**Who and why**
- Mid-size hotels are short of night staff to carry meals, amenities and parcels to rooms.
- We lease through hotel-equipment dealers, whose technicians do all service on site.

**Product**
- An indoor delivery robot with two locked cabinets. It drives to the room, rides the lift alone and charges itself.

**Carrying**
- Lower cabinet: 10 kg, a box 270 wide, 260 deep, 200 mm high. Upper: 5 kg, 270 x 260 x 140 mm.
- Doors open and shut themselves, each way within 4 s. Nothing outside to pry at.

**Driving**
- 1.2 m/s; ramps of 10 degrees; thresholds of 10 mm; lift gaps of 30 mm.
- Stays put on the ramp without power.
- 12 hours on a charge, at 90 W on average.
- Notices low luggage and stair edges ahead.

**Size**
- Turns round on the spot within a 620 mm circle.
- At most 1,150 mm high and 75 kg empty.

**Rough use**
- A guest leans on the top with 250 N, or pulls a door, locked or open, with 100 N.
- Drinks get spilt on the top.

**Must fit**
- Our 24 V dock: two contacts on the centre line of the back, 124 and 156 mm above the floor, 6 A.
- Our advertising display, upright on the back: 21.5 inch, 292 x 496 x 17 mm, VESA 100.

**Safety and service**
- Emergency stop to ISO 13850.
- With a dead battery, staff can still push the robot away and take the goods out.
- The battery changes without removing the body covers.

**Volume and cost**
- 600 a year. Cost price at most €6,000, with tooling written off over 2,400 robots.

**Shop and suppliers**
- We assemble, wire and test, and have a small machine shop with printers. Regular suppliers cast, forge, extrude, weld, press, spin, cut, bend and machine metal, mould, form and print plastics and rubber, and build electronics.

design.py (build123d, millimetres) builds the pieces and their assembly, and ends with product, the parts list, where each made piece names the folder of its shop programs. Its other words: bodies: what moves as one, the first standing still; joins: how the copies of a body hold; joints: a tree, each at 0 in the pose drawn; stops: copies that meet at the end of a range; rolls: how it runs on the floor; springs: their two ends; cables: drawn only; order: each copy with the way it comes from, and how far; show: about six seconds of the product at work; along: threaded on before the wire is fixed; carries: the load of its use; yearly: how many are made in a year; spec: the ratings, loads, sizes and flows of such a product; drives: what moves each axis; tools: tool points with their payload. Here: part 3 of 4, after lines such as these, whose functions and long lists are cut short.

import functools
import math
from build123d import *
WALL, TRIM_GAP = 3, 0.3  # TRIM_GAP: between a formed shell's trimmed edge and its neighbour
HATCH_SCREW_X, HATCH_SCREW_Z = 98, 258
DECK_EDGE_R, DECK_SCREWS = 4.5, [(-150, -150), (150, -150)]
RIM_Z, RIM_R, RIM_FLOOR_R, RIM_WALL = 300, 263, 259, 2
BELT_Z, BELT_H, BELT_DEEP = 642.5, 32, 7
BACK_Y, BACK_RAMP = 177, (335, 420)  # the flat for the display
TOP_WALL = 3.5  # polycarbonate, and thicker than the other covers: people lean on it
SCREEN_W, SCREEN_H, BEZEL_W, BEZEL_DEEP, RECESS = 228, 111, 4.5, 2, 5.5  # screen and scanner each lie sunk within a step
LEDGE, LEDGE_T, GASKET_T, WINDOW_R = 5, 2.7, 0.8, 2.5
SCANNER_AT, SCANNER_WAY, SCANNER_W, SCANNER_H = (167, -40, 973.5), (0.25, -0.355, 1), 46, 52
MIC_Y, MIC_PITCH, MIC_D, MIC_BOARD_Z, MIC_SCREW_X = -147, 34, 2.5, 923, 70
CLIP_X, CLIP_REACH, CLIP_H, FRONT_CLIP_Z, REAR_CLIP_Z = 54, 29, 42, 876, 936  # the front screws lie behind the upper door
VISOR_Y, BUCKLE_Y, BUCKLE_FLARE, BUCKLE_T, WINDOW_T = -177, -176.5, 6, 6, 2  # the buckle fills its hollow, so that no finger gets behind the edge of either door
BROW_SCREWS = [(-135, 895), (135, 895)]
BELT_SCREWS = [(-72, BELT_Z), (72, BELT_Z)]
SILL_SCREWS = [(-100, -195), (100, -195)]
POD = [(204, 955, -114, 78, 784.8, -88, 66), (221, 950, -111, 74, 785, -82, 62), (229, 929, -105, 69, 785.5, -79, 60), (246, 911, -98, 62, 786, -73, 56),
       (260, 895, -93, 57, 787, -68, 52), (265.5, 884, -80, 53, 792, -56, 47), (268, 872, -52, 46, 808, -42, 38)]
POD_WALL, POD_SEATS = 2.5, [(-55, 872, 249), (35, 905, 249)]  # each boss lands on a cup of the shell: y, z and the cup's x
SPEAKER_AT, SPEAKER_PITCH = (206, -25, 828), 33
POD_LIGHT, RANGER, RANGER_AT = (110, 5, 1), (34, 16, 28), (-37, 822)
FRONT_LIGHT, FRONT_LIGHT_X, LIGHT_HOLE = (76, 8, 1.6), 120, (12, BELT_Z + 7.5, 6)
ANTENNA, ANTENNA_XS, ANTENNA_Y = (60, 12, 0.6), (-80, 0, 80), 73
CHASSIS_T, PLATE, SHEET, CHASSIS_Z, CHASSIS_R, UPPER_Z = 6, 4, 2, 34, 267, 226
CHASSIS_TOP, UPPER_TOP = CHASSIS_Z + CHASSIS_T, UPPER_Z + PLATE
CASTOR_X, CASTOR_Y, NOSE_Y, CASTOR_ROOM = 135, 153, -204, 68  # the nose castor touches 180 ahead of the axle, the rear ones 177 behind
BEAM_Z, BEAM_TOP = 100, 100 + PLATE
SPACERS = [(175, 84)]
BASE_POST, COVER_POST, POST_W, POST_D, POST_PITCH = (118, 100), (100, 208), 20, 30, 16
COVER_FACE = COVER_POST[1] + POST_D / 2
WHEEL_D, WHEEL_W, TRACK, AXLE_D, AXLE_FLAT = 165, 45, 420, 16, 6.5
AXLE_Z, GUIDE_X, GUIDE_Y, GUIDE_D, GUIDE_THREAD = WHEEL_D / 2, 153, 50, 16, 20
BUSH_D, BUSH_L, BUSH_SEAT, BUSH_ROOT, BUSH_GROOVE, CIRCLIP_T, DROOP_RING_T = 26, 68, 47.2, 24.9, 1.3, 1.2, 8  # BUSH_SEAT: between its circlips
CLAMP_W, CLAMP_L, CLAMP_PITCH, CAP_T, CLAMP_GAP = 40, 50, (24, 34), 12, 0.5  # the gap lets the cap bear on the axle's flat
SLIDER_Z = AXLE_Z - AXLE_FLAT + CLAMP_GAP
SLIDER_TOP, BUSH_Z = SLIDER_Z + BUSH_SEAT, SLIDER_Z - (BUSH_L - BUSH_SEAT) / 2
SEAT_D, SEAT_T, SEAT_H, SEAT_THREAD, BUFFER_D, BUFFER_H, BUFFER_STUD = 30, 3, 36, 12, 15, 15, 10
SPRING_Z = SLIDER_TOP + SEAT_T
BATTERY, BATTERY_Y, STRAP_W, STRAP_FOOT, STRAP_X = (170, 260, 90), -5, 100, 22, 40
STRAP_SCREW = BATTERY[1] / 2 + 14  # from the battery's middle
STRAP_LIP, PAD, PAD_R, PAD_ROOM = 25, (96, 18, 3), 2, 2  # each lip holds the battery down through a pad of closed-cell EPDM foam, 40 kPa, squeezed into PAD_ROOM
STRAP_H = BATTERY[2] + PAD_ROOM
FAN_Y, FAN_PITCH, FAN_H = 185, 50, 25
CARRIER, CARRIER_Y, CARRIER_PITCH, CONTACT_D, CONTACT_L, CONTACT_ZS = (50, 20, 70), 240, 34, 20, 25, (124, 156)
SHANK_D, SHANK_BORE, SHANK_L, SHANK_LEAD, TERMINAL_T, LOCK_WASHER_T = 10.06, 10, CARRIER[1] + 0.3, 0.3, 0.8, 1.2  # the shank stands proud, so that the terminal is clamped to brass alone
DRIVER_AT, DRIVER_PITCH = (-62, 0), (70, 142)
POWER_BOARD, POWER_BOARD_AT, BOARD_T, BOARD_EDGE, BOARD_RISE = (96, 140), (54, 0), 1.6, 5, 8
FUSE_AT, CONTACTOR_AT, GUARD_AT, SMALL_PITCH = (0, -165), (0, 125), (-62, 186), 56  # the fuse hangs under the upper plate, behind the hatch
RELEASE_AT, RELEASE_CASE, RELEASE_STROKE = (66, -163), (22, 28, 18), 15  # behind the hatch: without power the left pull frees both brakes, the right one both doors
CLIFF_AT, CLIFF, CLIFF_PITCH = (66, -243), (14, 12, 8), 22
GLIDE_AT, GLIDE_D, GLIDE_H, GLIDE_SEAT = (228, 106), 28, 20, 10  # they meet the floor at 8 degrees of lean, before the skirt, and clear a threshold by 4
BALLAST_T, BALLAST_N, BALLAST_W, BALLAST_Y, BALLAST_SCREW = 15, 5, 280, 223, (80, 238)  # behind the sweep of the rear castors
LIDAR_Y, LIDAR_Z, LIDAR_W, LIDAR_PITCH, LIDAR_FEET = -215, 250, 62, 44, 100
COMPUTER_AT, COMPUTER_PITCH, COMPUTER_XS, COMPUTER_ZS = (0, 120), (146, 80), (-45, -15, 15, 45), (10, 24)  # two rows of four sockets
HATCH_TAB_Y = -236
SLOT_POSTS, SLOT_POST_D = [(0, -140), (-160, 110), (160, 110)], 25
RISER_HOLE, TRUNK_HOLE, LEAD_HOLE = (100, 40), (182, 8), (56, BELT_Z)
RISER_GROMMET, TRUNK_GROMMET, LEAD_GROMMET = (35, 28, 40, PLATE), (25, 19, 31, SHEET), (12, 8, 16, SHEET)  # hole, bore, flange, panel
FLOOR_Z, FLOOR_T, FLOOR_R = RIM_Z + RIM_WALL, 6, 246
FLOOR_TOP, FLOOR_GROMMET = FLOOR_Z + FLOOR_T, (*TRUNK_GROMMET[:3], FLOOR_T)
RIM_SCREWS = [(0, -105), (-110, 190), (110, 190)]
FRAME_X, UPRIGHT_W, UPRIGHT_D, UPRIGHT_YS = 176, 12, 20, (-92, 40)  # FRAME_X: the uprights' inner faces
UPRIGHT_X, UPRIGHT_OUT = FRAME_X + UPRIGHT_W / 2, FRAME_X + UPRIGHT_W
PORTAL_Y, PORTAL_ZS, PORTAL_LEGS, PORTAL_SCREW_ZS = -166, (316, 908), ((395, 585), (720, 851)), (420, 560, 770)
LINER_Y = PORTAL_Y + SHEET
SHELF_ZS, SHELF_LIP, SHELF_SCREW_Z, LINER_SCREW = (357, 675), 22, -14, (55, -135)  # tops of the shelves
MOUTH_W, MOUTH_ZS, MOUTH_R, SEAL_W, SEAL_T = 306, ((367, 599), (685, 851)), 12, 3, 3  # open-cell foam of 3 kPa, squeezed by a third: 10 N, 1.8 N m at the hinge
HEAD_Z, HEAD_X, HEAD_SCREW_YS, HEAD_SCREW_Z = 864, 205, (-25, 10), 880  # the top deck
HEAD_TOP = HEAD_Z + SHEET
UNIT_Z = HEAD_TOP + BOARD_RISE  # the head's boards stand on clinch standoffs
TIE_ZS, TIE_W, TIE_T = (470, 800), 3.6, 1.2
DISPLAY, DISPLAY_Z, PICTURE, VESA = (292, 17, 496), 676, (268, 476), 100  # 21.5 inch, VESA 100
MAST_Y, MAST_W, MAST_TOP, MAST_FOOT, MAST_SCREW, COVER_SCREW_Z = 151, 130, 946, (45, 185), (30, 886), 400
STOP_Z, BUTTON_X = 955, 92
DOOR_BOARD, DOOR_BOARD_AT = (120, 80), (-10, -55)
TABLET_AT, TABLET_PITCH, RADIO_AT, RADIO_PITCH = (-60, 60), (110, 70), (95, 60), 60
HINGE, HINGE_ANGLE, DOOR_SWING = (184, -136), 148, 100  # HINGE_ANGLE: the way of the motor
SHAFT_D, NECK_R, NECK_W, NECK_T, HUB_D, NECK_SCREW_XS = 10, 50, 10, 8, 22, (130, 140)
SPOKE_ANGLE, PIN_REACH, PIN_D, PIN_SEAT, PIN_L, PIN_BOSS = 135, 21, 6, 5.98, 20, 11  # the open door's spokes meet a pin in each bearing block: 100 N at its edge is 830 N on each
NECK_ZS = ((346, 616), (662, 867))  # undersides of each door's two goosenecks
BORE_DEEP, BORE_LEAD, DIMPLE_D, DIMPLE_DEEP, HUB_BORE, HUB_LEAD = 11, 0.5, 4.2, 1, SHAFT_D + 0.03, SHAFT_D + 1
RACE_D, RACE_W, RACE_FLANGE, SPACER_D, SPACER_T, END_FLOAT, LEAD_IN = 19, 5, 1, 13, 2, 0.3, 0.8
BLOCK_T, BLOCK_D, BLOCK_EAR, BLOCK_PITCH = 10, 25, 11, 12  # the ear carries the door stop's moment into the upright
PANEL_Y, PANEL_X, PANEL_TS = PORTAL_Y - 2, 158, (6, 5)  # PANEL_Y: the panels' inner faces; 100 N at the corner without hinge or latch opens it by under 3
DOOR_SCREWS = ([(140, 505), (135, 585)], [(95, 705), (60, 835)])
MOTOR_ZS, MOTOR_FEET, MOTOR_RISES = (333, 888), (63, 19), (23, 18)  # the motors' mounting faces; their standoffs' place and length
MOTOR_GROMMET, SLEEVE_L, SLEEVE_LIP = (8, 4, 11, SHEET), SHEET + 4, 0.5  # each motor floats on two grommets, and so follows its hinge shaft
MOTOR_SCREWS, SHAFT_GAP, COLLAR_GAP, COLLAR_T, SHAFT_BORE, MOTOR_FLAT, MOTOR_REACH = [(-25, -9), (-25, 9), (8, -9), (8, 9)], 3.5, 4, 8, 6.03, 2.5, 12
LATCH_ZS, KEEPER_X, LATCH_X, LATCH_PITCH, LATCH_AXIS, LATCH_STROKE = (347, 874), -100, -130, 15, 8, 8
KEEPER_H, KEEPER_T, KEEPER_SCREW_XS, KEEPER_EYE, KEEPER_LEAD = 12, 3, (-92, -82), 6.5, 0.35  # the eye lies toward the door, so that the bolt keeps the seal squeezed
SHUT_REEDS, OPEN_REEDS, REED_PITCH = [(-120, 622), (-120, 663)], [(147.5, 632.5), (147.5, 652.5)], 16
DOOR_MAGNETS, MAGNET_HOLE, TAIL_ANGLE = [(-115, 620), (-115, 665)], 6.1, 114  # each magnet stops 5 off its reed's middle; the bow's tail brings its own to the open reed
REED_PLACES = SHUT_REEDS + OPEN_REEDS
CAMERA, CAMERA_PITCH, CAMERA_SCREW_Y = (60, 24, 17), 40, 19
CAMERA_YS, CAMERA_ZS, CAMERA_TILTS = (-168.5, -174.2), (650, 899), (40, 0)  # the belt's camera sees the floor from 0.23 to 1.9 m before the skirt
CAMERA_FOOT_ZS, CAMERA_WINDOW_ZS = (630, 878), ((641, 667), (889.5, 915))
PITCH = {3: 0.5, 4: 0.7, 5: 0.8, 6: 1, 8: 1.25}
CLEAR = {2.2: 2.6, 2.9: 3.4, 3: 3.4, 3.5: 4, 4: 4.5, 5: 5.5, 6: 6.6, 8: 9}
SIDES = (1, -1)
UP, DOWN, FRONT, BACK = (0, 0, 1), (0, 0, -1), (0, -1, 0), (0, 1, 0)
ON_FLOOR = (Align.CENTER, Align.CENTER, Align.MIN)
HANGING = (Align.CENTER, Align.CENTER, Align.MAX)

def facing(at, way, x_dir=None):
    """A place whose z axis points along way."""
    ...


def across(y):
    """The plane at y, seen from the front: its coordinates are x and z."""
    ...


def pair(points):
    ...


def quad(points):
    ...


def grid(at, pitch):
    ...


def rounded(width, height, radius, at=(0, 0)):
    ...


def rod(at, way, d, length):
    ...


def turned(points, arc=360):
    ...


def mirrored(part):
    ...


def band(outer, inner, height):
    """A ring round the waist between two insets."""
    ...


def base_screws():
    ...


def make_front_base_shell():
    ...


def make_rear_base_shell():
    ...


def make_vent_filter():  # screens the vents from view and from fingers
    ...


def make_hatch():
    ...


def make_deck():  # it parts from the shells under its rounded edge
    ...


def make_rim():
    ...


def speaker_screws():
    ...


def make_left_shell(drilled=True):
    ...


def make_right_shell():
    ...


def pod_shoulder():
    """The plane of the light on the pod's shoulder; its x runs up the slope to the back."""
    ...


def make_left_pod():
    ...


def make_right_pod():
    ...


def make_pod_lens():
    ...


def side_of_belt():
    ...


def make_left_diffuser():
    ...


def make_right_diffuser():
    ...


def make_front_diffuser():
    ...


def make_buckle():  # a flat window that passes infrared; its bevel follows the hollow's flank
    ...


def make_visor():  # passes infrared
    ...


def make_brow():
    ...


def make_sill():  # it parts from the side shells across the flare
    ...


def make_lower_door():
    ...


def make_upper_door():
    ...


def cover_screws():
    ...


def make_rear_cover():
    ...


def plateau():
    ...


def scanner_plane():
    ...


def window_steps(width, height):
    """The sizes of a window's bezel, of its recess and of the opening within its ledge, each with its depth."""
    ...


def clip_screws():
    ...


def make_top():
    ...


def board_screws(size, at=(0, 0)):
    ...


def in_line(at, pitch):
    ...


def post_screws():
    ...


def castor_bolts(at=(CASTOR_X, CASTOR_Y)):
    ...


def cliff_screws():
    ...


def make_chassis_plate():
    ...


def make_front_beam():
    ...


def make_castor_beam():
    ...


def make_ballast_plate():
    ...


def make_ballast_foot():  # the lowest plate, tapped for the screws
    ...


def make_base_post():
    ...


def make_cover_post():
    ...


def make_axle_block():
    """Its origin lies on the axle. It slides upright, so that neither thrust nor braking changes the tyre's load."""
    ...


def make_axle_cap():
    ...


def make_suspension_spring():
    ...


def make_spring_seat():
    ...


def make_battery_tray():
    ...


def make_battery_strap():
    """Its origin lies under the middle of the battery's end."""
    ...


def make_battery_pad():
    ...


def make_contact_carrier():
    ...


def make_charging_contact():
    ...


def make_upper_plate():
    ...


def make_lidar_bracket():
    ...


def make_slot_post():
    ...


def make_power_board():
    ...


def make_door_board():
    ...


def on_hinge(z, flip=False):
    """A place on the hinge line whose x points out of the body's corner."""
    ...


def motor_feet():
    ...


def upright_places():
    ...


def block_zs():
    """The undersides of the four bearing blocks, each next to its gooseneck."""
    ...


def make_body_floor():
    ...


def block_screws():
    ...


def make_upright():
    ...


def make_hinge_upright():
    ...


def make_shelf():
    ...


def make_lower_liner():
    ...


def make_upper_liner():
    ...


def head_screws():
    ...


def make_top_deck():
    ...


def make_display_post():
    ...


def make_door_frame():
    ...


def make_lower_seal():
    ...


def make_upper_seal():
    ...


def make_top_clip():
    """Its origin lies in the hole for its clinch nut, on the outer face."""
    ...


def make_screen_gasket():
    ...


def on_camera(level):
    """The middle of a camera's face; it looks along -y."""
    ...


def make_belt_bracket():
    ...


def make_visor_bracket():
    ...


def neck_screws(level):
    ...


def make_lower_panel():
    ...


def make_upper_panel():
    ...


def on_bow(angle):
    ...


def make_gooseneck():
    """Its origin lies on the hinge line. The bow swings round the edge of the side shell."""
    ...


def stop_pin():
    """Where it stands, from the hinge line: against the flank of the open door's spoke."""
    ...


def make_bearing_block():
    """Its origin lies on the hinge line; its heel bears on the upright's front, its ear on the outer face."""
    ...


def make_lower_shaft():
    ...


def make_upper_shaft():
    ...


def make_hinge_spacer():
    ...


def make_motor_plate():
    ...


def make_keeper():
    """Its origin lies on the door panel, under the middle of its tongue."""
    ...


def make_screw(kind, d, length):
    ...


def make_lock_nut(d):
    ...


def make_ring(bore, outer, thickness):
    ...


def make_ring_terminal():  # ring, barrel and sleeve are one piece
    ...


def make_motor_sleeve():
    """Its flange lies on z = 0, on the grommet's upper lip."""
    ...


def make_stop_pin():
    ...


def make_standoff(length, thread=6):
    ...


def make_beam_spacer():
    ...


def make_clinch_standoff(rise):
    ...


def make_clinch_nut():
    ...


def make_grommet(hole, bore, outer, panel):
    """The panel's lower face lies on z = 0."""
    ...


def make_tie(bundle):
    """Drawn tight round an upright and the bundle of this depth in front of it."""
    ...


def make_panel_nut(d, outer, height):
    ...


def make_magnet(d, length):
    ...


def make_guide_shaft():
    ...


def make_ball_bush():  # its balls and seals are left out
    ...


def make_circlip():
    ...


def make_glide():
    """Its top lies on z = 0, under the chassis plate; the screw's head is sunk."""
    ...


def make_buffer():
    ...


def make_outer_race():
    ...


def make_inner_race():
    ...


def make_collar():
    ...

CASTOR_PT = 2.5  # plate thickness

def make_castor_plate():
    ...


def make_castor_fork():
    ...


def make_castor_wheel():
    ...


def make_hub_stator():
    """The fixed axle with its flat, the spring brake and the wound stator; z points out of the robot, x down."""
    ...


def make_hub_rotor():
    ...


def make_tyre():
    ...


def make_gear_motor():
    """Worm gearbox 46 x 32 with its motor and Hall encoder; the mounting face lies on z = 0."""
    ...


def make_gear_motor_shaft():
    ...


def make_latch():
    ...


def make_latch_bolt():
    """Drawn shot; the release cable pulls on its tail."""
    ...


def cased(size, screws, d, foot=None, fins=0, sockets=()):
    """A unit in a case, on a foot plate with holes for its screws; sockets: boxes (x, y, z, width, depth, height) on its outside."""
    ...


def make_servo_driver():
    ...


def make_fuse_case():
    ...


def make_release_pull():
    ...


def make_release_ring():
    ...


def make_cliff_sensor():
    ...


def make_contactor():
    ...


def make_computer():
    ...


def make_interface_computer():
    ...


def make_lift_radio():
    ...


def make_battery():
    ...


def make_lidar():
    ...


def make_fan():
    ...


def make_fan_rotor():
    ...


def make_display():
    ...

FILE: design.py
def glazed(size, glass, deep):
    """A unit in a window of the top: z = 0 is the underside of its cover glass, which is bonded all round."""
    _, (width, height, _), (inner_width, inner_height, _) = window_steps(*size)
    with BuildPart() as unit:
        extrude(rounded(width - 2, height - 3, WINDOW_R), glass, UP)
        extrude(rounded(inner_width - 3, inner_height - 4, 3), deep, DOWN)
    return unit.part


def make_touchscreen():
    return glazed((SCREEN_W, SCREEN_H), 2.4, 5)


def make_scanner():
    return glazed((SCANNER_W, SCANNER_H), 2.4, 22)


def make_microphones():
    with BuildPart() as array:
        Box(2 * MIC_SCREW_X + 10, 12, BOARD_T, align=HANGING)
        with GridLocations(MIC_PITCH, 0, 4, 1):
            Cylinder(3, 3, align=ON_FLOOR)
        with Locations(*in_line((0, 0), 2 * MIC_SCREW_X)):
            Hole(CLEAR[2.2] / 2)
    return array.part


def make_camera():
    """It looks along -y, and is screwed on from below."""
    width, depth, height = CAMERA
    with BuildPart() as camera:
        extrude(across(0) * rounded(width, height, 4), depth, BACK)
        add([rod((x, 0, 0), FRONT, 6, 1.5) for x in (-20, 0, 20)])
        add([rod((x, CAMERA_SCREW_Y, -height / 2), UP, 3, 6) for x, _ in in_line((0, 0), CAMERA_PITCH)], mode=Mode.SUBTRACT)
    return camera.part


def make_range_sensor():
    with BuildPart() as sensor:
        Box(*RANGER, align=ON_FLOOR)
        fillet(sensor.edges().filter_by(Axis.Z), 2)
    return sensor.part


def make_reed_switch():
    return cased((10, 12, 6), in_line((0, 0), REED_PITCH), CLEAR[3], (23, 12))


def make_speaker():
    """It sounds along +z, from its flange's face."""
    with BuildPart() as speaker:
        extrude(rounded(40, 40, 3), 1.5, DOWN)
        add(turned([(0, -1.5), (18, -1.5), (13, -9), (15, -9), (15, -18), (0, -18)]))
        add(turned([(0, 0), (16, 0), (5, -5), (0, -3.5)]), mode=Mode.SUBTRACT)
        with GridLocations(SPEAKER_PITCH, SPEAKER_PITCH, 2, 2):
            Hole(CLEAR[2.2] / 2)
    return speaker.part


def make_strip(length, width, thickness):
    with BuildPart() as strip:
        Box(length, width, thickness, align=ON_FLOOR)
    return strip.part


@functools.cache
def make_left_light():
    with BuildPart() as light:
        add(band(BELT_DEEP - 1.7, BELT_DEEP - 0.1, 8))
        add(side_of_belt(), mode=Mode.INTERSECT)
    return light.part


def make_right_light():
    return mirrored(make_left_light())


def make_stop_body():
    return turned([(0, -44), (11, -44), (11, 0), (14.75, 0), (14.75, 11, 2), (6.1, 11), (6.1, -5), (0, -5)])


def make_stop_head():
    return turned([(0, -1), (6, -1), (6, 15), (20, 15), (20, 25, 6), (0, 28)])


def make_button():  # body and plunger are one piece
    return turned([(0, -28), (8, -28), (8, 0), (9, 0), (9, 1.8, 1), (6.2, 1.8), (6, 2.4), (0, 2.4)])


# ---- Where every copy stands

def on(points, z):
    return [Pos(p[0], p[1], z) for p in points]


def on_frame(points):
    """Places on the back of the door frame, from x and z."""
    return [facing((x, LINER_Y, z), BACK, (1, 0, 0)) for x, z in points]


def on_front(y, points=((0, 0),)):
    return [across(y).location * Pos(*p) for p in points]


def on_back(xs, y):
    return [facing((x, y, STOP_Z), BACK, (1, 0, 0)) for x in xs]


def on_ledge(plane, lift=0):
    return Pos(0, 0, -RECESS / plane.z_dir.Z) * plane.offset(lift).location


def on_shoulders(lift):
    plane = pod_shoulder().offset(lift)
    return [facing((s * plane.origin.X, plane.origin.Y, plane.origin.Z), (s * plane.z_dir.X, plane.z_dir.Y, plane.z_dir.Z), plane.x_dir) for s in SIDES]


def within(places, points, z=0, flip=False):
    """Places at the same points of several pieces."""
    return [place * Pos(x, y, z) * Rot(180 * flip, 0, 0) for place in places for x, y in points]


def up(points, z):
    return [facing((p[0], p[1], z), DOWN) for p in points]


def rearward(points, y):
    return [facing((x, y, z), FRONT) for x, z in points]


def forward(points, y):
    return [facing((x, y, z), BACK) for x, z in points]


def inward(points, x, sides=SIDES):
    return [facing((s * x, y, z), (s, 0, 0)) for s in sides for y, z in points]


def outward(points, x):
    return [facing((s * x, y, z), (-s, 0, 0)) for s in SIDES for y, z in points]


HOME, BOND = [Location()], 0.1  # BOND: the thickness of tape and glue
CASTORS, CASTOR_BOLTS = quad([(CASTOR_X, CASTOR_Y)]) + [(0, NOSE_Y)], quad(castor_bolts()) + castor_bolts((0, NOSE_Y))
SLIDERS, GUIDES = pair([(GUIDE_X, 0)]), [(s * GUIDE_X, t * GUIDE_Y) for s in SIDES for t in (-1, 1)]
HUBS = [facing((s * TRACK / 2, 0, AXLE_Z), (s, 0, 0), DOWN) for s in SIDES]
MOTORS = [on_hinge(z, flip) for flip, z in enumerate(MOTOR_ZS)]
NECKS = [z for zs in NECK_ZS for z in zs]
RACES = [on_hinge(z, flip) for low, high in NECK_ZS for z, flip in ((low + NECK_T + SPACER_T + END_FLOAT, False), (high - SPACER_T, True))]
LATCHES, CAMERAS, REEDS = on_frame([(LATCH_X, z) for z in LATCH_ZS]), [on_camera(0), on_camera(1)], on_frame(REED_PLACES)
TERMINALS = [facing((0, CARRIER_Y + CARRIER[1] / 2 - SHANK_L, z), FRONT, (s, 0, 0)) for z, s in zip(CONTACT_ZS, SIDES)]
MOTOR_MOUNTS = on(motor_feet(), MOTOR_ZS[0]) + on(motor_feet(), MOTOR_ZS[1] - SHEET)
SPEAKERS = [facing((s * SPEAKER_AT[0], *SPEAKER_AT[1:]), (s, 0, 0), UP) for s in SIDES]
FAN = [Pos(0, FAN_Y, BEAM_TOP + FAN_H) * Rot(180, 0, 0)]

CLIPS = [Pos(x, y, z) * Rot(0, 0, a) for y, z, a in ((LINER_Y, FRONT_CLIP_Z, 0), (MAST_Y, REAR_CLIP_Z, 180)) for x in (CLIP_X, -CLIP_X)]
STRAPS = [Pos(0, BATTERY_Y + s * BATTERY[1] / 2, BEAM_TOP + SHEET) * Rot(0, 0, 90 - 90 * s) for s in SIDES]

PLACES = {
    "Chassis plate": on([(0, 0)], CHASSIS_Z),
    "Beam spacer": on(quad(SPACERS), CHASSIS_TOP),
    "Front beam": on([(0, 0)], BEAM_Z), "Castor beam": on([(0, 0)], BEAM_Z),
    **dict.fromkeys(["Castor plate", "Castor fork", "Castor wheel"], [Pos(x, y, BEAM_Z) * Rot(0, 0, -90) for x, y in CASTORS]),
    "Castor nut": [Pos(x, y, BEAM_Z - CASTOR_PT) * Rot(180, 0, 30) for x, y in CASTOR_BOLTS],
    "Base post": on(quad([BASE_POST]), BEAM_TOP),
    "Cover post": [Pos(x, y, BEAM_TOP) * Rot(0, 0, 180 * (y < 0)) for x, y in quad([COVER_POST])],
    "Cliff sensor": [Pos(x, y, BEAM_Z) * Rot(180, 0, 0) for x, y in pair([CLIFF_AT])],
    "Glide": on(quad([GLIDE_AT]), CHASSIS_Z),
    "Ballast plate": [Pos(0, 0, BEAM_Z - k * BALLAST_T) for k in range(1, BALLAST_N)],
    "Ballast foot": on([(0, 0)], BEAM_Z - BALLAST_N * BALLAST_T),
    "Guide shaft": on(GUIDES, CHASSIS_TOP), "Droop ring": on(GUIDES, CHASSIS_TOP),
    "Ball bush": on(GUIDES, BUSH_Z),
    "Circlip": [Pos(x, y, z) * Rot(0, 0, 180 * (y > 0)) for x, y in GUIDES for z in (SLIDER_TOP, SLIDER_Z - CIRCLIP_T)],
    "Axle block": on(SLIDERS, AXLE_Z),
    "Axle cap": on(SLIDERS, AXLE_Z - AXLE_FLAT - CAP_T),
    **dict.fromkeys(["Hub stator", "Hub rotor", "Tyre"], HUBS),
    "Suspension spring": on(SLIDERS, SPRING_Z),
    "Spring seat": on(SLIDERS, SLIDER_TOP) + up(SLIDERS, UPPER_Z),
    "Buffer": up(SLIDERS, UPPER_Z - SEAT_H),
    "Battery tray": on([(0, BATTERY_Y)], BEAM_TOP),
    "Battery": on([(0, BATTERY_Y)], BEAM_TOP + SHEET),
    "Battery strap": STRAPS,
    "Battery pad": within(STRAPS, [(0, (PAD[1] + SHEET) / 2 - STRAP_LIP)], STRAP_H - PAD[2]),
    "Contact carrier": on([(0, CARRIER_Y)], BEAM_TOP),
    "Charging contact": forward([(0, z) for z in CONTACT_ZS], CARRIER_Y + CARRIER[1] / 2),
    "Ring terminal": TERMINALS, "Lock washer": within(TERMINALS, [(0, 0)], TERMINAL_T),
    "Fan": FAN, "Fan rotor": FAN,
    "Servo driver": on([DRIVER_AT], CHASSIS_TOP),
    "Main fuse": [Pos(*FUSE_AT, UPPER_Z) * Rot(180, 0, 0)],
    "Release pull": on(pair([RELEASE_AT]), UPPER_TOP), "Release ring": on(pair([RELEASE_AT]), UPPER_TOP),
    "Charge guard": [Pos(*GUARD_AT, BEAM_TOP) * Rot(0, 0, 90)],
    "Contactor": on([CONTACTOR_AT], CHASSIS_TOP),
    "Board standoff": on(board_screws(POWER_BOARD, POWER_BOARD_AT), CHASSIS_TOP),
    "Power board": on([POWER_BOARD_AT], CHASSIS_TOP + BOARD_RISE),
    "Upper plate": on([(0, 0)], UPPER_Z),
    "Lidar bracket": on([(0, LIDAR_Y)], UPPER_Z - SHEET),
    "Lidar": on([(0, LIDAR_Y)], LIDAR_Z),
    "Computer": on([COMPUTER_AT], UPPER_TOP),
    "Slot post": on(SLOT_POSTS, UPPER_TOP),
    "Body floor": on([(0, 0)], FLOOR_Z),
    "Hinge upright": on(upright_places()[:1], FLOOR_TOP),
    "Upright": on(upright_places()[1:], FLOOR_TOP),
    "Shelf": [Pos(0, 0, z) for z in SHELF_ZS],
    "Lower liner": on([(0, 0)], SHELF_ZS[0]),
    "Upper liner": on([(0, 0)], SHELF_ZS[1]),
    "Top deck": on([(0, 0)], HEAD_Z),
    "Display": [Pos(0, MAST_Y + SHEET, DISPLAY_Z)],
    **dict.fromkeys(["Lower seal", "Upper seal"], on_front(PORTAL_Y) + on_front(LINER_Y + SEAL_T)),
    "Lower panel": on_front(PANEL_Y), "Upper panel": on_front(PANEL_Y),
    "Keeper": [Pos(KEEPER_X, PANEL_Y, z) for z in LATCH_ZS],
    "Latch": LATCHES, "Latch bolt": LATCHES, "Camera": CAMERAS, "Reed switch": REEDS,
    "Door magnet": on_front(PANEL_Y, DOOR_MAGNETS),
    "Reed nut": [place * Rot(0, 0, 30) for place in within(REEDS, in_line((0, 0), REED_PITCH), SHEET)],
    "Hinge magnet": [Pos(*HINGE, z) * Pos(on_bow(TAIL_ANGLE)) for z in NECKS[1:3]],
    "Gooseneck": [Pos(*HINGE, z) for z in NECKS],
    "Bearing block": [Pos(*HINGE, z) for z in block_zs()],
    "Outer race": RACES, "Inner race": RACES,
    "Hinge spacer": [Pos(*HINGE, z) for low, high in NECK_ZS for z in (low + NECK_T, high - SPACER_T)],
    "Stop pin": [Pos(*HINGE, z + (BLOCK_T - PIN_L, 0)[k % 2]) * Pos(stop_pin()) for k, z in enumerate(block_zs())],
    "Lower shaft": [MOTORS[0] * Pos(0, 0, SHAFT_GAP)],
    "Upper shaft": [MOTORS[1] * Pos(0, 0, SHAFT_GAP)],
    "Collar": [motor * Pos(0, 0, COLLAR_GAP) for motor in MOTORS],
    "Gear motor": MOTORS, "Gear motor shaft": MOTORS, "Motor plate": MOTORS,
    "Motor grommet": MOTOR_MOUNTS, "Motor sleeve": within(MOTOR_MOUNTS, [(0, 0)], SHEET + 2),
    "Motor standoff": on(motor_feet(), FLOOR_TOP),
    "Long clinch standoff": on(motor_feet(), HEAD_Z),
    "Clinch standoff": on(board_screws(DOOR_BOARD, DOOR_BOARD_AT) + head_screws(), HEAD_Z),
    "Door board": on([DOOR_BOARD_AT], UNIT_Z),
    "Interface computer": on([TABLET_AT], UNIT_Z),
    "Lift radio": on([RADIO_AT], UNIT_Z),
    "Front light": on_front(PORTAL_Y - BOND, pair([(FRONT_LIGHT_X, BELT_Z)])),
    "Buckle": on_front(BUCKLE_Y - BOND, [(0, BELT_Z)]),
    "Visor": on_front(VISOR_Y - BOND, [(0, CAMERA_ZS[1])]),
    "Speaker": SPEAKERS,
    "Pod lens": on_shoulders(BOND),
    "Pod light": on_shoulders(-POD_LIGHT[2]),
    "Range sensor": [Pos(s * (POD[-1][0] - POD_WALL - BOND - RANGER[0] / 2), *RANGER_AT) for s in SIDES],
    "Top clip": CLIPS,
    "Clinch nut": [place for z in SHELF_ZS for place in up(pair([LINER_SCREW]), z - SHEET)] + forward(pair([MAST_SCREW]), MAST_Y + SHEET) + rearward(cover_screws()[:2], MAST_Y)
                  + [clip * facing((0, SHEET, 0), BACK) for clip in CLIPS] + outward([(UPRIGHT_YS[0], z) for z in PORTAL_SCREW_ZS], FRAME_X - SHEET),
    "Trunk tie": [Pos(-UPRIGHT_X, UPRIGHT_YS[1], z) for z in TIE_ZS],
    "Lead tie": [Pos(UPRIGHT_X, UPRIGHT_YS[1], z) for z in TIE_ZS],
    "Riser grommet": on(pair([RISER_HOLE]), UPPER_Z),
    "Floor grommet": on(pair([TRUNK_HOLE])[1:], FLOOR_Z),
    "Trunk grommet": on(pair([TRUNK_HOLE]), HEAD_Z),
    "Lead grommet": forward(pair([LEAD_HOLE]), PORTAL_Y),
    "Touchscreen": [on_ledge(plateau(), GASKET_T)],
    "Screen gasket": [on_ledge(plateau())],
    "Scanner": [on_ledge(scanner_plane(), BOND)],
    "Microphones": on([(0, MIC_Y)], MIC_BOARD_Z),
    "Antenna": [plateau().offset(-TOP_WALL - BOND - ANTENNA[2]).location * Pos(x, ANTENNA_Y) for x in ANTENNA_XS],
    "Stop body": on_back([0], BACK_Y), "Stop head": on_back([0], BACK_Y),
    "Stop nut": on_back([0], BACK_Y - WALL),
    "Power button": on_back([BUTTON_X], BACK_Y), "Brake button": on_back([-BUTTON_X], BACK_Y),
    "Button nut": on_back([BUTTON_X, -BUTTON_X], BACK_Y - WALL),
    **dict.fromkeys(["Front base shell", "Rear base shell", "Vent filter", "Hatch", "Deck", "Rim", "Display post", "Door frame", "Belt bracket", "Visor bracket", "Left shell", "Right shell", "Left pod", "Right pod",
                     "Left light", "Right light", "Left diffuser", "Right diffuser", "Front diffuser", "Brow", "Sill", "Lower door", "Upper door", "Rear cover", "Top"], HOME),
}

BUTTON, CAP, SUNK, GRUB, TAPPING = "ISO7380", "ISO4762", "ISO10642", "ISO4026", "TAPPING"
NECK_HUBS = [Pos(*HINGE, z + NECK_T / 2) * Rot(0, 0, HINGE_ANGLE - 180) for z in NECKS]

# Standard, diameter, length, places. Every machine screw without a lock nut is set with medium thread locker
SCREWS = {
    "Chassis screw": (BUTTON, 6, 16, up(quad(SPACERS), CHASSIS_Z)),
    "Glide screw": (BUTTON, 6, 16, up(quad([GLIDE_AT]), CHASSIS_Z - GLIDE_SEAT)),
    "Ballast screw": (CAP, 8, 80, on(pair([BALLAST_SCREW]), BEAM_TOP)),
    "Beam screw": (BUTTON, 6, 12, on(quad(SPACERS), BEAM_TOP)),
    "Strap screw": (BUTTON, 6, 10, within(STRAPS, pair([(STRAP_X, STRAP_SCREW - BATTERY[1] / 2)]), SHEET)),
    "Castor bolt": (BUTTON, 8, 20, on(CASTOR_BOLTS, BEAM_TOP)),
    "Post screw": (BUTTON, 6, 16, up(quad(post_screws()), BEAM_Z)),
    "Plate screw": (BUTTON, 6, 16, on(quad(post_screws()), UPPER_TOP)),
    "Guide screw": (BUTTON, 8, 20, up(GUIDES, CHASSIS_Z) + on(GUIDES, UPPER_TOP)),
    "Clamp bolt": (CAP, 6, 60, on([p for at in SLIDERS for p in grid(at, CLAMP_PITCH)], SLIDER_TOP)),
    "Seat stud": (GRUB, 4, 20, up(SLIDERS, SLIDER_TOP - 10)),
    "Seat screw": (BUTTON, 4, 12, on(SLIDERS, UPPER_TOP)),
    "Cliff screw": (BUTTON, 3, 6, up(cliff_screws(), BEAM_Z - SHEET)),
    "Carrier screw": (BUTTON, 4, 16, up(in_line((0, CARRIER_Y), CARRIER_PITCH), BEAM_Z)),
    "Contact screw": (CAP, 5, 12, within(TERMINALS, [(0, 0)], TERMINAL_T + LOCK_WASHER_T)),
    "Fan screw": (BUTTON, 4, 30, on(grid((0, FAN_Y), (FAN_PITCH, FAN_PITCH)), BEAM_TOP + FAN_H)),
    "Driver screw": (BUTTON, 4, 8, on(grid(DRIVER_AT, DRIVER_PITCH) + in_line(CONTACTOR_AT, SMALL_PITCH), CHASSIS_TOP + SHEET)),
    "Fuse screw": (BUTTON, 4, 6, within(PLACES["Main fuse"] + PLACES["Charge guard"], in_line((0, 0), SMALL_PITCH), SHEET)),
    "Release screw": (BUTTON, 4, 6, within(PLACES["Release pull"], in_line((0, 0), SMALL_PITCH), SHEET)),
    "Power board screw": (BUTTON, 3, 6, within(PLACES["Power board"], board_screws(POWER_BOARD), BOARD_T)),
    "Lidar screw": (BUTTON, 3, 6, up(grid((0, LIDAR_Y), (LIDAR_PITCH, LIDAR_PITCH)), LIDAR_Z - SHEET)),
    "Bracket screw": (BUTTON, 4, 6, up(in_line((0, LIDAR_Y), LIDAR_FEET), UPPER_Z - SHEET)),
    "Computer screw": (BUTTON, 4, 8, on(grid(COMPUTER_AT, COMPUTER_PITCH), UPPER_TOP + SHEET)),
    "Deck screw": (BUTTON, 4, 8, on(DECK_SCREWS, UPPER_TOP + SHEET)),
    "Slot post screw": (BUTTON, 8, 20, up(SLOT_POSTS, UPPER_Z)),
    "Floor screw": (BUTTON, 8, 20, on(SLOT_POSTS, FLOOR_TOP)),
    "Base screw": (BUTTON, 4, 10, rearward(base_screws(), -COVER_FACE - SHEET) + forward(base_screws(), COVER_FACE + SHEET)),
    "Hatch screw": (BUTTON, 4, 8, rearward(pair([(HATCH_SCREW_X, HATCH_SCREW_Z)]), HATCH_TAB_Y - SHEET)),
    "Rim screw": (BUTTON, 4, 8, up(RIM_SCREWS, RIM_Z)),
    "Upright screw": (BUTTON, 5, 16, up(upright_places(), FLOOR_Z)),
    "Shelf screw": (BUTTON, 4, 12, outward([(y, z + SHELF_SCREW_Z) for z in SHELF_ZS for y in UPRIGHT_YS], FRAME_X - SHEET)),
    "Liner screw": (BUTTON, 4, 8, [place for z in SHELF_ZS for place in on(pair([LINER_SCREW]), z + WALL)]),
    "Top deck screw": (BUTTON, 5, 12, on(upright_places(), HEAD_TOP)),
    "Display screw": (BUTTON, 4, 8, rearward(grid((0, DISPLAY_Z), (VESA, VESA)), MAST_Y)),
    "Mast screw": (BUTTON, 4, 6, on(pair([MAST_FOOT]), FLOOR_TOP + SHEET) + rearward(pair([MAST_SCREW]), MAST_Y - SHEET)),
    "Frame screw": (BUTTON, 4, 16, inward([(UPRIGHT_YS[0], z) for z in PORTAL_SCREW_ZS], UPRIGHT_OUT)),
    "Latch screw": (BUTTON, 3, 6, within(LATCHES, in_line((0, 0), LATCH_PITCH), -SHEET, True)),
    "Camera screw": (BUTTON, 3, 6, within(CAMERAS, in_line((0, CAMERA_SCREW_Y), CAMERA_PITCH), -CAMERA[2] / 2 - SHEET, True)),
    "Camera foot screw": (BUTTON, 3, 5, rearward(pair([(CAMERA_PITCH / 2, z) for z in CAMERA_FOOT_ZS]), PORTAL_Y)),
    "Reed screw": (BUTTON, 3, 10, within(REEDS, in_line((0, 0), REED_PITCH), -SHEET, True)),
    "Belt screw": (TAPPING, 2.9, 9.5, forward(BELT_SCREWS, LINER_Y)),
    "Brow screw": (TAPPING, 2.9, 9.5, forward(BROW_SCREWS, LINER_Y)),
    "Sill screw": (BUTTON, 4, 6, on(SILL_SCREWS, FLOOR_TOP + SHEET)),
    "Door screw": (TAPPING, 2.9, 12, forward([p for screws in DOOR_SCREWS for p in pair(screws)], PANEL_Y)),
    "Keeper screw": (BUTTON, 3, 10, [place for z, t in zip(LATCH_ZS, PANEL_TS) for place in rearward([(x, z) for x in KEEPER_SCREW_XS], PANEL_Y - t)]),
    "Neck screw": (SUNK, 4, 12, [place for level, t in enumerate(PANEL_TS) for place in rearward(neck_screws(level), PANEL_Y - t)]),
    "Neck set screw": (GRUB, 4, 6, [hub * facing((SHAFT_D / 2 - DIMPLE_DEEP + 6, 0, 0), (1, 0, 0)) for hub in NECK_HUBS]),
    "Collar set screw": (GRUB, 4, 8, [motor * facing((MOTOR_FLAT + 8, 0, COLLAR_GAP + COLLAR_T / 2), (1, 0, 0)) for motor in MOTORS]),
    "Block screw": (BUTTON, 4, 20, inward([(UPRIGHT_YS[0] + y, z) for y, z in block_screws()], UPRIGHT_OUT + BLOCK_EAR, [1])),
    "Motor screw": (BUTTON, 3, 6, within(MOTORS, MOTOR_SCREWS, SHEET)),
    "Motor plate screw": (BUTTON, 3, 12, within(PLACES["Motor sleeve"], [(0, 0)], SLEEVE_LIP)),
    "Door board screw": (BUTTON, 3, 6, within(PLACES["Door board"], board_screws(DOOR_BOARD), BOARD_T)),
    "Head screw": (BUTTON, 3, 6, on(head_screws(), UNIT_Z + SHEET)),
    "Shell screw": (BUTTON, 4, 10, inward([(y, BELT_Z) for y in UPRIGHT_YS], UPRIGHT_OUT + SHEET)),
    "Shoulder fixing": (TAPPING, 3.5, 9.5, outward([(y, HEAD_SCREW_Z) for y in HEAD_SCREW_YS], HEAD_X - SHEET)),
    "Pod screw": (TAPPING, 3.5, 9.5, [facing((s * (x - SHEET), y, z), (-s, 0, 0)) for s in SIDES for y, z, x in POD_SEATS]),
    "Speaker screw": (TAPPING, 2.2, 6.5, outward(speaker_screws(), SPEAKER_AT[0] - 1.5)),
    "Cover screw": (BUTTON, 4, 6, forward(cover_screws()[:2], MAST_Y + 2 * SHEET)),
    "Rear clip screw": (BUTTON, 4, 8, forward(cover_screws()[2:], MAST_Y + 2 * SHEET)),
    "Visor clip screw": (BUTTON, 4, 6, rearward(pair([(CLIP_X, FRONT_CLIP_Z)]), PORTAL_Y)),
    "Clip screw": (TAPPING, 3.5, 9.5, [facing((x, y, z - SHEET), DOWN) for x, y, z in clip_screws()]),
    "Microphone screw": (TAPPING, 2.2, 6.5, up(in_line((0, MIC_Y), 2 * MIC_SCREW_X), MIC_BOARD_Z - BOARD_T)),
}
PLACES.update({name: row[3] for name, row in SCREWS.items()})


def placed(name, part=None):
    """Every copy of a piece; a screw's shape follows from its row."""
    part = make_screw(*SCREWS[name][:3]) if part is None else part
    return [place * part for place in PLACES[name]]


if __name__ == "__main__":
    assembly = Compound(children=[
        *placed("Chassis plate", make_chassis_plate()),  # Chassis plate
        *placed("Beam spacer", make_beam_spacer()),  # Beam spacer
        *placed("Front beam", make_front_beam()),  # Front beam
        *placed("Castor beam", make_castor_beam()),  # Castor beam
        *placed("Glide", make_glide()),  # Glide
        *placed("Ballast plate", make_ballast_plate()),  # Ballast plate
        *placed("Ballast foot", make_ballast_foot()),  # Ballast foot
        *placed("Castor plate", make_castor_plate()),  # Castor plate
        *placed("Castor fork", make_castor_fork()),  # Castor fork
        *placed("Castor wheel", make_castor_wheel()),  # Castor wheel
        *placed("Castor nut", make_lock_nut(8)),  # Castor nut
        *placed("Base post", make_base_post()),  # Base post
        *placed("Cover post", make_cover_post()),  # Cover post
        *placed("Cliff sensor", make_cliff_sensor()),  # Cliff sensor
        *placed("Guide shaft", make_guide_shaft()),  # Guide shaft
        *placed("Droop ring", make_ring(GUIDE_D - 0.5, BUSH_D, DROOP_RING_T)),  # Droop ring
        *placed("Ball bush", make_ball_bush()),  # Ball bush
        *placed("Circlip", make_circlip()),  # Circlip
        *placed("Axle block", make_axle_block()),  # Axle block
        *placed("Axle cap", make_axle_cap()),  # Axle cap
        *placed("Hub stator", make_hub_stator()),  # Hub stator
        *placed("Hub rotor", make_hub_rotor()),  # Hub rotor
        *placed("Tyre", make_tyre()),  # Tyre
        *placed("Suspension spring", make_suspension_spring()),  # Suspension spring
        *placed("Spring seat", make_spring_seat()),  # Spring seat
        *placed("Buffer", make_buffer()),  # Buffer
        *placed("Battery tray", make_battery_tray()),  # Battery tray
        *placed("Battery", make_battery()),  # Battery
        *placed("Battery strap", make_battery_strap()),  # Battery strap
        *placed("Battery pad", make_battery_pad()),  # Battery pad
        *placed("Contact carrier", make_contact_carrier()),  # Contact carrier
        *placed("Charging contact", make_charging_contact()),  # Charging contact
        *placed("Ring terminal", make_ring_terminal()),  # Ring terminal
        *placed("Lock washer", make_ring(5.1, 9.2, LOCK_WASHER_T)),  # Lock washer
        *placed("Fan", make_fan()),  # Fan
        *placed("Fan rotor", make_fan_rotor()),  # Fan rotor
        *placed("Servo driver", make_servo_driver()),  # Servo driver
        *placed("Main fuse", make_fuse_case()),  # Main fuse
        *placed("Charge guard", make_fuse_case()),  # Charge guard
        *placed("Release pull", make_release_pull()),  # Release pull
        *placed("Release ring", make_release_ring()),  # Release ring
        *placed("Contactor", make_contactor()),  # Contactor
        *placed("Board standoff", make_standoff(BOARD_RISE)),  # Board standoff
        *placed("Power board", make_power_board()),  # Power board
        *placed("Upper plate", make_upper_plate()),  # Upper plate
        *placed("Lidar bracket", make_lidar_bracket()),  # Lidar bracket
        *placed("Lidar", make_lidar()),  # Lidar
        *placed("Computer", make_computer()),  # Computer
        *placed("Slot post", make_slot_post()),  # Slot post
        *placed("Body floor", make_body_floor()),  # Body floor
        *placed("Hinge upright", make_hinge_upright()),  # Hinge upright
        *placed("Upright", make_upright()),  # Upright
        *placed("Shelf", make_shelf()),  # Shelf
        *placed("Lower liner", make_lower_liner()),  # Lower liner
        *placed("Upper liner", make_upper_liner()),  # Upper liner
        *placed("Top deck", make_top_deck()),  # Top deck
        *placed("Display", make_display()),  # Display
        *placed("Lower seal", make_lower_seal()),  # Lower seal
        *placed("Upper seal", make_upper_seal()),  # Upper seal
        *placed("Lower panel", make_lower_panel()),  # Lower panel
        *placed("Upper panel", make_upper_panel()),  # Upper panel
        *placed("Keeper", make_keeper()),  # Keeper
        *placed("Latch", make_latch()),  # Latch
        *placed("Latch bolt", make_latch_bolt()),  # Latch bolt
        *placed("Camera", make_camera()),  # Camera
        *placed("Belt bracket", make_belt_bracket()),  # Belt bracket
        *placed("Visor bracket", make_visor_bracket()),  # Visor bracket
        *placed("Reed switch", make_reed_switch()),  # Reed switch
        *placed("Door magnet", make_magnet(6, 3)),  # Door magnet
        *placed("Reed nut", make_lock_nut(3)),  # Reed nut
        *placed("Hinge magnet", make_magnet(4, 8)),  # Hinge magnet
        *placed("Gooseneck", make_gooseneck()),  # Gooseneck
        *placed("Bearing block", make_bearing_block()),  # Bearing block
        *placed("Stop pin", make_stop_pin()),  # Stop pin
        *placed("Outer race", make_outer_race()),  # Outer race
        *placed("Inner race", make_inner_race()),  # Inner race
        *placed("Hinge spacer", make_hinge_spacer()),  # Hinge spacer
        *placed("Lower shaft", make_lower_shaft()),  # Lower shaft
        *placed("Upper shaft", make_upper_shaft()),  # Upper shaft
        *placed("Collar", make_collar()),  # Collar
        *placed("Gear motor", make_gear_motor()),  # Gear motor
        *placed("Gear motor shaft", make_gear_motor_shaft()),  # Gear motor shaft
        *placed("Motor plate", make_motor_plate()),  # Motor plate
        *placed("Motor grommet", make_grommet(*MOTOR_GROMMET)),  # Motor grommet
        *placed("Motor sleeve", make_motor_sleeve()),  # Motor sleeve
        *placed("Motor standoff", make_standoff(MOTOR_RISES[0], 8)),  # Motor standoff
        *placed("Long clinch standoff", make_clinch_standoff(MOTOR_RISES[1])),  # Long clinch standoff
        *placed("Clinch standoff", make_clinch_standoff(BOARD_RISE)),  # Clinch standoff
        *placed("Door board", make_door_board()),  # Door board
        *placed("Interface computer", make_interface_computer()),  # Interface computer
        *placed("Lift radio", make_lift_radio()),  # Lift radio
        *placed("Front light", make_strip(*FRONT_LIGHT)),  # Front light
        *placed("Buckle", make_buckle()),  # Buckle
        *placed("Visor", make_visor()),  # Visor
        *placed("Speaker", make_speaker()),  # Speaker
        *placed("Pod lens", make_pod_lens()),  # Pod lens
        *placed("Pod light", make_strip(*POD_LIGHT)),  # Pod light
        *placed("Range sensor", make_range_sensor()),  # Range sensor
        *placed("Top clip", make_top_clip()),  # Top clip
        *placed("Clinch nut", make_clinch_nut()),  # Clinch nut
        *placed("Trunk tie", make_tie(19)),  # Trunk tie
        *placed("Lead tie", make_tie(4)),  # Lead tie
        *placed("Riser grommet", make_grommet(*RISER_GROMMET)),  # Riser grommet
        *placed("Floor grommet", make_grommet(*FLOOR_GROMMET)),  # Floor grommet
        *placed("Trunk grommet", make_grommet(*TRUNK_GROMMET)),  # Trunk grommet
        *placed("Lead grommet", make_grommet(*LEAD_GROMMET)),  # Lead grommet
        *placed("Touchscreen", make_touchscreen()),  # Touchscreen
        *placed("Screen gasket", make_screen_gasket()),  # Screen gasket
        *placed("Scanner", make_scanner()),  # Scanner
        *placed("Microphones", make_microphones()),  # Microphones
        *placed("Antenna", make_strip(*ANTENNA)),  # Antenna
        *placed("Stop body", make_stop_body()),  # Stop body
        *placed("Stop head", make_stop_head()),  # Stop head
        *placed("Stop nut", make_panel_nut(22, 29, 6)),  # Stop nut
        *placed("Power button", make_button()),  # Power button
        *placed("Brake button", make_button()),  # Brake button
        *placed("Button nut", make_panel_nut(16, 20, 3)),  # Button nut
        *placed("Front base shell", make_front_base_shell()),  # Front base shell
        *placed("Rear base shell", make_rear_base_shell()),  # Rear base shell
        *placed("Vent filter", make_vent_filter()),  # Vent filter
        *placed("Hatch", make_hatch()),  # Hatch
        *placed("Deck", make_deck()),  # Deck
        *placed("Rim", make_rim()),  # Rim
        *placed("Display post", make_display_post()),  # Display post
        *placed("Door frame", make_door_frame()),  # Door frame
        *placed("Left shell", make_left_shell()),  # Left shell
        *placed("Right shell", make_right_shell()),  # Right shell
        *placed("Left pod", make_left_pod()),  # Left pod
        *placed("Right pod", make_right_pod()),  # Right pod
        *placed("Left light", make_left_light()),  # Left light
        *placed("Right light", make_right_light()),  # Right light
        *placed("Left diffuser", make_left_diffuser()),  # Left diffuser
        *placed("Right diffuser", make_right_diffuser()),  # Right diffuser
        *placed("Front diffuser", make_front_diffuser()),  # Front diffuser
        *placed("Brow", make_brow()),  # Brow
        *placed("Sill", make_sill()),  # Sill
        *placed("Lower door", make_lower_door()),  # Lower door

        *placed("Upper door", make_upper_door()),  # Upper door
        *placed("Rear cover", make_rear_cover()),  # Rear cover
        *placed("Top", make_top()),  # Top
        *placed("Chassis screw"),  # Chassis screw
        *placed("Glide screw"),  # Glide screw
        *placed("Ballast screw"),  # Ballast screw
        *placed("Beam screw"),  # Beam screw
        *placed("Strap screw"),  # Strap screw
        *placed("Castor bolt"),  # Castor bolt
        *placed("Post screw"),  # Post screw
        *placed("Plate screw"),  # Plate screw
        *placed("Guide screw"),  # Guide screw
        *placed("Clamp bolt"),  # Clamp bolt
        *placed("Seat stud"),  # Seat stud
        *placed("Seat screw"),  # Seat screw
        *placed("Cliff screw"),  # Cliff screw
        *placed("Carrier screw"),  # Carrier screw
        *placed("Contact screw"),  # Contact screw
        *placed("Fan screw"),  # Fan screw
        *placed("Driver screw"),  # Driver screw
        *placed("Fuse screw"),  # Fuse screw
        *placed("Release screw"),  # Release screw
        *placed("Power board screw"),  # Power board screw
        *placed("Lidar screw"),  # Lidar screw
        *placed("Bracket screw"),  # Bracket screw
        *placed("Computer screw"),  # Computer screw
        *placed("Deck screw"),  # Deck screw
        *placed("Slot post screw"),  # Slot post screw
        *placed("Floor screw"),  # Floor screw
        *placed("Base screw"),  # Base screw
        *placed("Hatch screw"),  # Hatch screw
        *placed("Rim screw"),  # Rim screw
        *placed("Upright screw"),  # Upright screw
        *placed("Shelf screw"),  # Shelf screw
        *placed("Liner screw"),  # Liner screw
        *placed("Top deck screw"),  # Top deck screw
        *placed("Display screw"),  # Display screw
        *placed("Mast screw"),  # Mast screw
        *placed("Frame screw"),  # Frame screw
        *placed("Latch screw"),  # Latch screw
        *placed("Camera screw"),  # Camera screw
        *placed("Camera foot screw"),  # Camera foot screw
        *placed("Reed screw"),  # Reed screw
        *placed("Belt screw"),  # Belt screw
        *placed("Brow screw"),  # Brow screw
        *placed("Sill screw"),  # Sill screw
        *placed("Door screw"),  # Door screw
        *placed("Keeper screw"),  # Keeper screw
        *placed("Neck screw"),  # Neck screw
        *placed("Neck set screw"),  # Neck set screw
        *placed("Collar set screw"),  # Collar set screw
        *placed("Block screw"),  # Block screw
        *placed("Motor screw"),  # Motor screw
        *placed("Motor plate screw"),  # Motor plate screw
        *placed("Door board screw"),  # Door board screw
        *placed("Head screw"),  # Head screw
        *placed("Shell screw"),  # Shell screw
        *placed("Shoulder fixing"),  # Shoulder fixing
        *placed("Pod screw"),  # Pod screw
        *placed("Speaker screw"),  # Speaker screw
        *placed("Cover screw"),  # Cover screw
        *placed("Rear clip screw"),  # Rear clip screw
        *placed("Visor clip screw"),  # Visor clip screw
        *placed("Clip screw"),  # Clip screw
        *placed("Microphone screw"),  # Microphone screw
    ])


# ---- What the pieces are

def copies(name, *numbers):
    return [f"{name}-{k}" for k in numbers or range(1, len(PLACES[name]) + 1)]


def span(name, first, count):
    return copies(name, *range(first, first + count))


def made(name, material, finish, **more):
    return {name: {"folder": name.lower().replace(" ", "_"), "material": material, "finish": finish, **more}}


def bought(name, what, material, finish, grams, **more):
    return {name: {"bought": what, "material": material, "finish": finish, "grams": grams, **more}}


def grommet(name, size, grams):
    hole, bore, _, panel = size
    return bought(name, f"rubber grommet for a {hole} mm hole, {hole} x {bore}, {panel} mm panel", "rubber", "black rubber", grams, flexible=True)


def thread(d, z0, z1, points=((0, 0),), male=False, pitch=None):
    return [{"male": male, "d": d, "pitch": pitch or PITCH[d], "from": [x, y, z0], "to": [x, y, z1]} for x, y in points]


SILVER, GREY, GLOW = "#b4b6bc paint", "#6c6e74 paint", "#4fe0e0 plastic"
STEEL, ALLOY, SHEET_ALLOY, SHAFT_STEEL = "mild steel S235", "aluminium 6061-T6", "aluminium 5052-H32", "stainless steel 303"
CASTOR = "swivel castor, top plate 77 x 67, 75 x 25 polyurethane, 24 offset, 75 kg"
HUB_MOTOR = "hub servo motor 6.5 inch 24 V 160 W 200 rpm, 8 N m, with 1400-line encoder and 8 N m spring brake of 10 W with a hand-release lever"
GEAR_MOTOR = "worm gear motor 24 V 6 rpm, 1.5 N m, 46 x 32, shaft 6 mm, with Hall encoder and 3 N m slip clutch"  # ordered with the clutch: a guest may push a door
BOLT_LATCH = "solenoid bolt latch 24 V 5 W, spring shot, stroke 8, with a sheathed release cable"
RACE = "flanged ball bearing F6800ZZ 10 x 19 x 5"
BLOWER = "ball-bearing fan 60 x 25, 24 V 2 W"
STOP = "latching emergency stop, 22 mm hole, two NC channels 24 V 3 A"
PULL = "Bowden pull for two 2.5 mm cables, 15 mm stroke, locks out by a twist of its ring"
HEX_STANDOFF = "brass pillar M3 x {}, stud 6"

PIECES = {
    **made("Front base shell", "ABS", GREY), **made("Rear base shell", "ABS", GREY), **made("Hatch", "ABS", GREY), **made("Deck", "ABS", GREY),
    **made("Rim", "ABS", SILVER),
    **{k: v for name in ("Left shell", "Right shell", "Left pod", "Right pod", "Brow", "Sill", "Lower door", "Upper door", "Rear cover") for k, v in made(name, "ABS", SILVER).items()},
    **made("Top", "PC", SILVER),
    **made("Left diffuser", "PC", GLOW), **made("Right diffuser", "PC", GLOW), **made("Front diffuser", "PC", GLOW), **made("Pod lens", "acrylic", GLOW),
    **made("Buckle", "acrylic", "#55585e plastic"), **made("Visor", "acrylic", "black plastic"),
    **{k: v for name in ("Chassis plate", "Front beam", "Castor beam", "Ballast plate", "Ballast foot", "Upper plate", "Axle cap", "Battery tray", "Battery strap", "Lidar bracket", "Shelf", "Top deck",
                         "Display post", "Top clip", "Motor plate", "Belt bracket", "Visor bracket") for k, v in made(name, STEEL, "zinc steel").items()},
    **made("Keeper", "structural steel S355", "zinc steel"),
    **{k: v for name in ("Base post", "Cover post", "Axle block", "Spring seat", "Slot post", "Upright", "Hinge upright", "Bearing block", "Body floor", "Gooseneck") for k, v in made(name, ALLOY, "aluminium").items()},
    **made("Lower panel", SHEET_ALLOY, "aluminium"), **made("Upper panel", SHEET_ALLOY, "aluminium"),
    **made("Door frame", "stainless steel 304", "stainless steel"), **made("Hinge spacer", "brass C360", "brass"),
    **made("Lower shaft", SHAFT_STEEL, "stainless steel"), **made("Upper shaft", SHAFT_STEEL, "stainless steel"),
    **made("Suspension spring", "spring steel", "steel"), **made("Contact carrier", "acetal (POM)", "black plastic"), **made("Charging contact", "brass C360", "nickel"),
    **made("Lower liner", "HDPE", "light grey plastic"), **made("Upper liner", "HDPE", "light grey plastic"),
    **made("Vent filter", "foam", "black rubber"), **made("Lower seal", "foam", "black rubber"), **made("Upper seal", "foam", "black rubber"), **made("Screen gasket", "foam", "black rubber"),
    **made("Battery pad", "foam", "black rubber"),
    **made("Power board", "FR4", "green plastic"), **made("Door board", "FR4", "green plastic"),
    **bought("Castor plate", CASTOR, "zinc steel", "zinc steel", 153), **bought("Castor fork", CASTOR, "zinc steel", "zinc steel", 194), **bought("Castor wheel", CASTOR, "rubber", "grey", 87),
    **bought("Hub stator", HUB_MOTOR, "steel", "steel", 1500), **bought("Hub rotor", HUB_MOTOR, "aluminium", "blackened steel", 1050), **bought("Tyre", HUB_MOTOR, "TPU", "black rubber", 400),
    **bought("Gear motor", GEAR_MOTOR, "zinc alloy", "zinc alloy", 150, threads=thread(3, 0, -5, MOTOR_SCREWS)), **bought("Gear motor shaft", GEAR_MOTOR, "steel", "steel", 9),
    **bought("Latch", BOLT_LATCH, "zinc steel", "zinc steel", 30, threads=thread(3, 0, 4.5, in_line((0, 0), LATCH_PITCH))), **bought("Latch bolt", BOLT_LATCH, "steel", "steel", 10),
    **bought("Outer race", RACE, "bearing steel", "steel", 4), **bought("Inner race", RACE, "bearing steel", "steel", 2),
    **bought("Fan", BLOWER, "pbt, glass-filled", "black plastic", 38), **bought("Fan rotor", BLOWER, "pbt, glass-filled", "dark grey plastic", 26),
    **bought("Stop body", STOP, "pa6", "yellow plastic", 42, threads=thread(22, -13, -0.5, male=True, pitch=1.5)), **bought("Stop head", STOP, "pa6", "red plastic", 14),
    **bought("Stop nut", "fixing ring M22 x 1.5", "pa6", "grey plastic", 4, threads=thread(22, 0, -6, pitch=1.5)),
    **bought("Power button", "latching push switch, two changeover poles, 16 mm hole, 24 V 3 A", "stainless steel 304", "stainless steel", 16, threads=thread(16, 0, -15, male=True, pitch=1)),
    **bought("Brake button", "momentary push switch, 16 mm hole, 24 V 3 A", "stainless steel 304", "stainless steel", 16, threads=thread(16, 0, -15, male=True, pitch=1)),
    **bought("Button nut", "panel nut M16 x 1", "nickel brass", "nickel", 2.4, threads=thread(16, 0, -3, pitch=1)),
    **bought("Beam spacer", "steel pillar M6 x 60, tapped both ends", "zinc steel", "zinc steel", 36, threads=thread(6, 0, 14) + thread(6, 60, 46)),
    **bought("Board standoff", HEX_STANDOFF.format(BOARD_RISE), "brass", "brass", 1.8, threads=thread(3, -0.75, -6, male=True) + thread(3, BOARD_RISE, BOARD_RISE - 6)),
    **bought("Motor standoff", HEX_STANDOFF.format(MOTOR_RISES[0]), "brass", "brass", 5.6, threads=thread(3, -0.75, -6, male=True) + thread(3, MOTOR_RISES[0], MOTOR_RISES[0] - 8)),
    **bought("Guide shaft", f"hardened shaft 16 h6 x {UPPER_Z - CHASSIS_TOP}, 60 HRC, tapped M8 at both ends", "hardened steel, 60 HRC", "ground steel", 276,
             threads=thread(8, 0, GUIDE_THREAD) + thread(8, UPPER_Z - CHASSIS_TOP, UPPER_Z - CHASSIS_TOP - GUIDE_THREAD)),
    **bought("Ball bush", "linear ball bush LME16L, 16 x 26 x 68, 920 N", "bearing steel", "ground steel", 120),
    **bought("Circlip", "shaft circlip DIN 471 26 x 1.2", "spring steel", "blackened spring steel", 2, flexible=True),
    **bought("Droop ring", "rubber stop ring 15.5 x 26 x 8", "rubber", "black rubber", 4),
    **bought("Glide", "nylon screw-on glide 28 x 20, for a sunk M6 screw", "pa6", "black plastic", 11),
    **bought("Stop pin", "hardened dowel pin 6 m6 x 20, steel, ISO 8734", "hardened steel, 60 HRC", "ground steel", 4.4),
    **bought("Motor sleeve", "flanged grommet sleeve 3.2 x 4 x 6, flange 10", "brass", "brass", 0.5),
    **bought("Ring terminal", "insulated crimp eye M5 for 2.5 mm2 wire", "copper, tinned", "tin", 0.85),
    **bought("Lock washer", "spring lock washer M5, DIN 127 B, 5.1 x 9.2 x 1.2", "zinc steel", "zinc steel", 0.4),
    **bought("Buffer", "rubber bump stop 15 x 15, stud M4 x 10", "rubber", "black rubber", 6, threads=thread(4, 0, -BUFFER_STUD, male=True)),
    **bought("Collar", "shaft collar 10 x 19 x 8, M4", "steel", "blackened steel", 12, threads=[{"male": False, "d": 4, "pitch": 0.7, "from": [SHAFT_D / 2, 0, COLLAR_T / 2], "to": [9.5, 0, COLLAR_T / 2]}]),
    **bought("Battery", "24 V lithium battery pack made to order, 60 Ah at 25.2 V, 84 cells 21700, with protection board and thermistor", "pvc-wrapped cells", "dark blue plastic", 7000),
    **bought("Servo driver", "dual hub servo driver 24 V, 2 x 15 A, 30 A peak, CAN, a quick-stop input and a 24 V brake output", "aluminium", "blackened steel", 420),
    **bought("Main fuse", "maxi blade fuse 40 A 32 V in a side-entry holder", "pa6", "black plastic", 45),
    **bought("Release pull", PULL, "steel", "steel", 60), **bought("Release ring", PULL, "steel", "red paint", 15),
    **bought("Cliff sensor", "infrared time-of-flight cliff sensor 5 V 0.1 W, 20 to 500 mm", "ABS", "black plastic", 4),
    **bought("Charge guard", "ideal diode module 60 V 15 A, with a 10 A blade fuse", "pa6", "black plastic", 35),
    **bought("Contactor", "DC contactor 50 A, coil 24 V 2 W, with a drop-out delay of 1.2 s", "pa6", "black plastic", 120),
    **bought("Computer", "fanless navigation computer 12 V 15 W, with inertial unit, CAN, two Ethernet, two USB and two serial ports", "aluminium", "blackened steel", 700),
    **bought("Interface computer", "Android interface computer 12 V 6 W, with Wi-Fi, 4G and audio amplifier", "aluminium", "blackened steel", 160),
    **bought("Lift radio", "lift call radio module 5 V 0.5 W", "aluminium", "aluminium", 50),
    **bought("Lidar", "time-of-flight lidar 12 V 2.5 W, 25 m, Ethernet", "aluminium", "#8b8d92 plastic", 200, threads=thread(3, 0, 6, grid((0, 0), (LIDAR_PITCH, LIDAR_PITCH)))),
    **bought("Camera", "depth camera 5 V 2 W, 68 x 45 degrees, USB", "aluminium", "black plastic", 45, threads=thread(3, -CAMERA[2] / 2, 6 - CAMERA[2] / 2, in_line((0, CAMERA_SCREW_Y), CAMERA_PITCH))),
    **bought("Range sensor", "ultrasonic range sensor 5 V 0.1 W", "ABS", "black plastic", 12),
    **bought("Reed switch", "reed switch in a flanged case, 24 V 0.1 A", "ABS", "black plastic", 3),
    **bought("Display", "open-frame LCD 21.5 inch 1920 x 1080, 24 V 18 W, VESA 100", "steel and glass", "#0b1c26 plastic", 3600,
             threads=[{"male": False, "d": 4, "pitch": 0.7, "from": [x, 0, z], "to": [x, 8, z]} for x, z in grid((0, 0), (VESA, VESA))]),
    **bought("Touchscreen", "bar touchscreen LCD 8 inch 1280 x 480, picture 190 x 71, under a cover glass, 5 V 3 W", "glass", "#07303f plastic", 240),
    **bought("Scanner", "QR code scanner module 5 V 1 W, USB", "ABS", "#2f8a9a plastic", 35),
    **bought("Microphones", "linear array of four microphones 5 V 0.3 W, USB", "FR4", "green plastic", 8),
    **bought("Speaker", "voice loudspeaker 40 mm square, 4 ohm 3 W", "zinc steel", "zinc steel", 44),
    **bought("Antenna", "self-adhesive flexible antenna", "polyimide", "black plastic", 1),
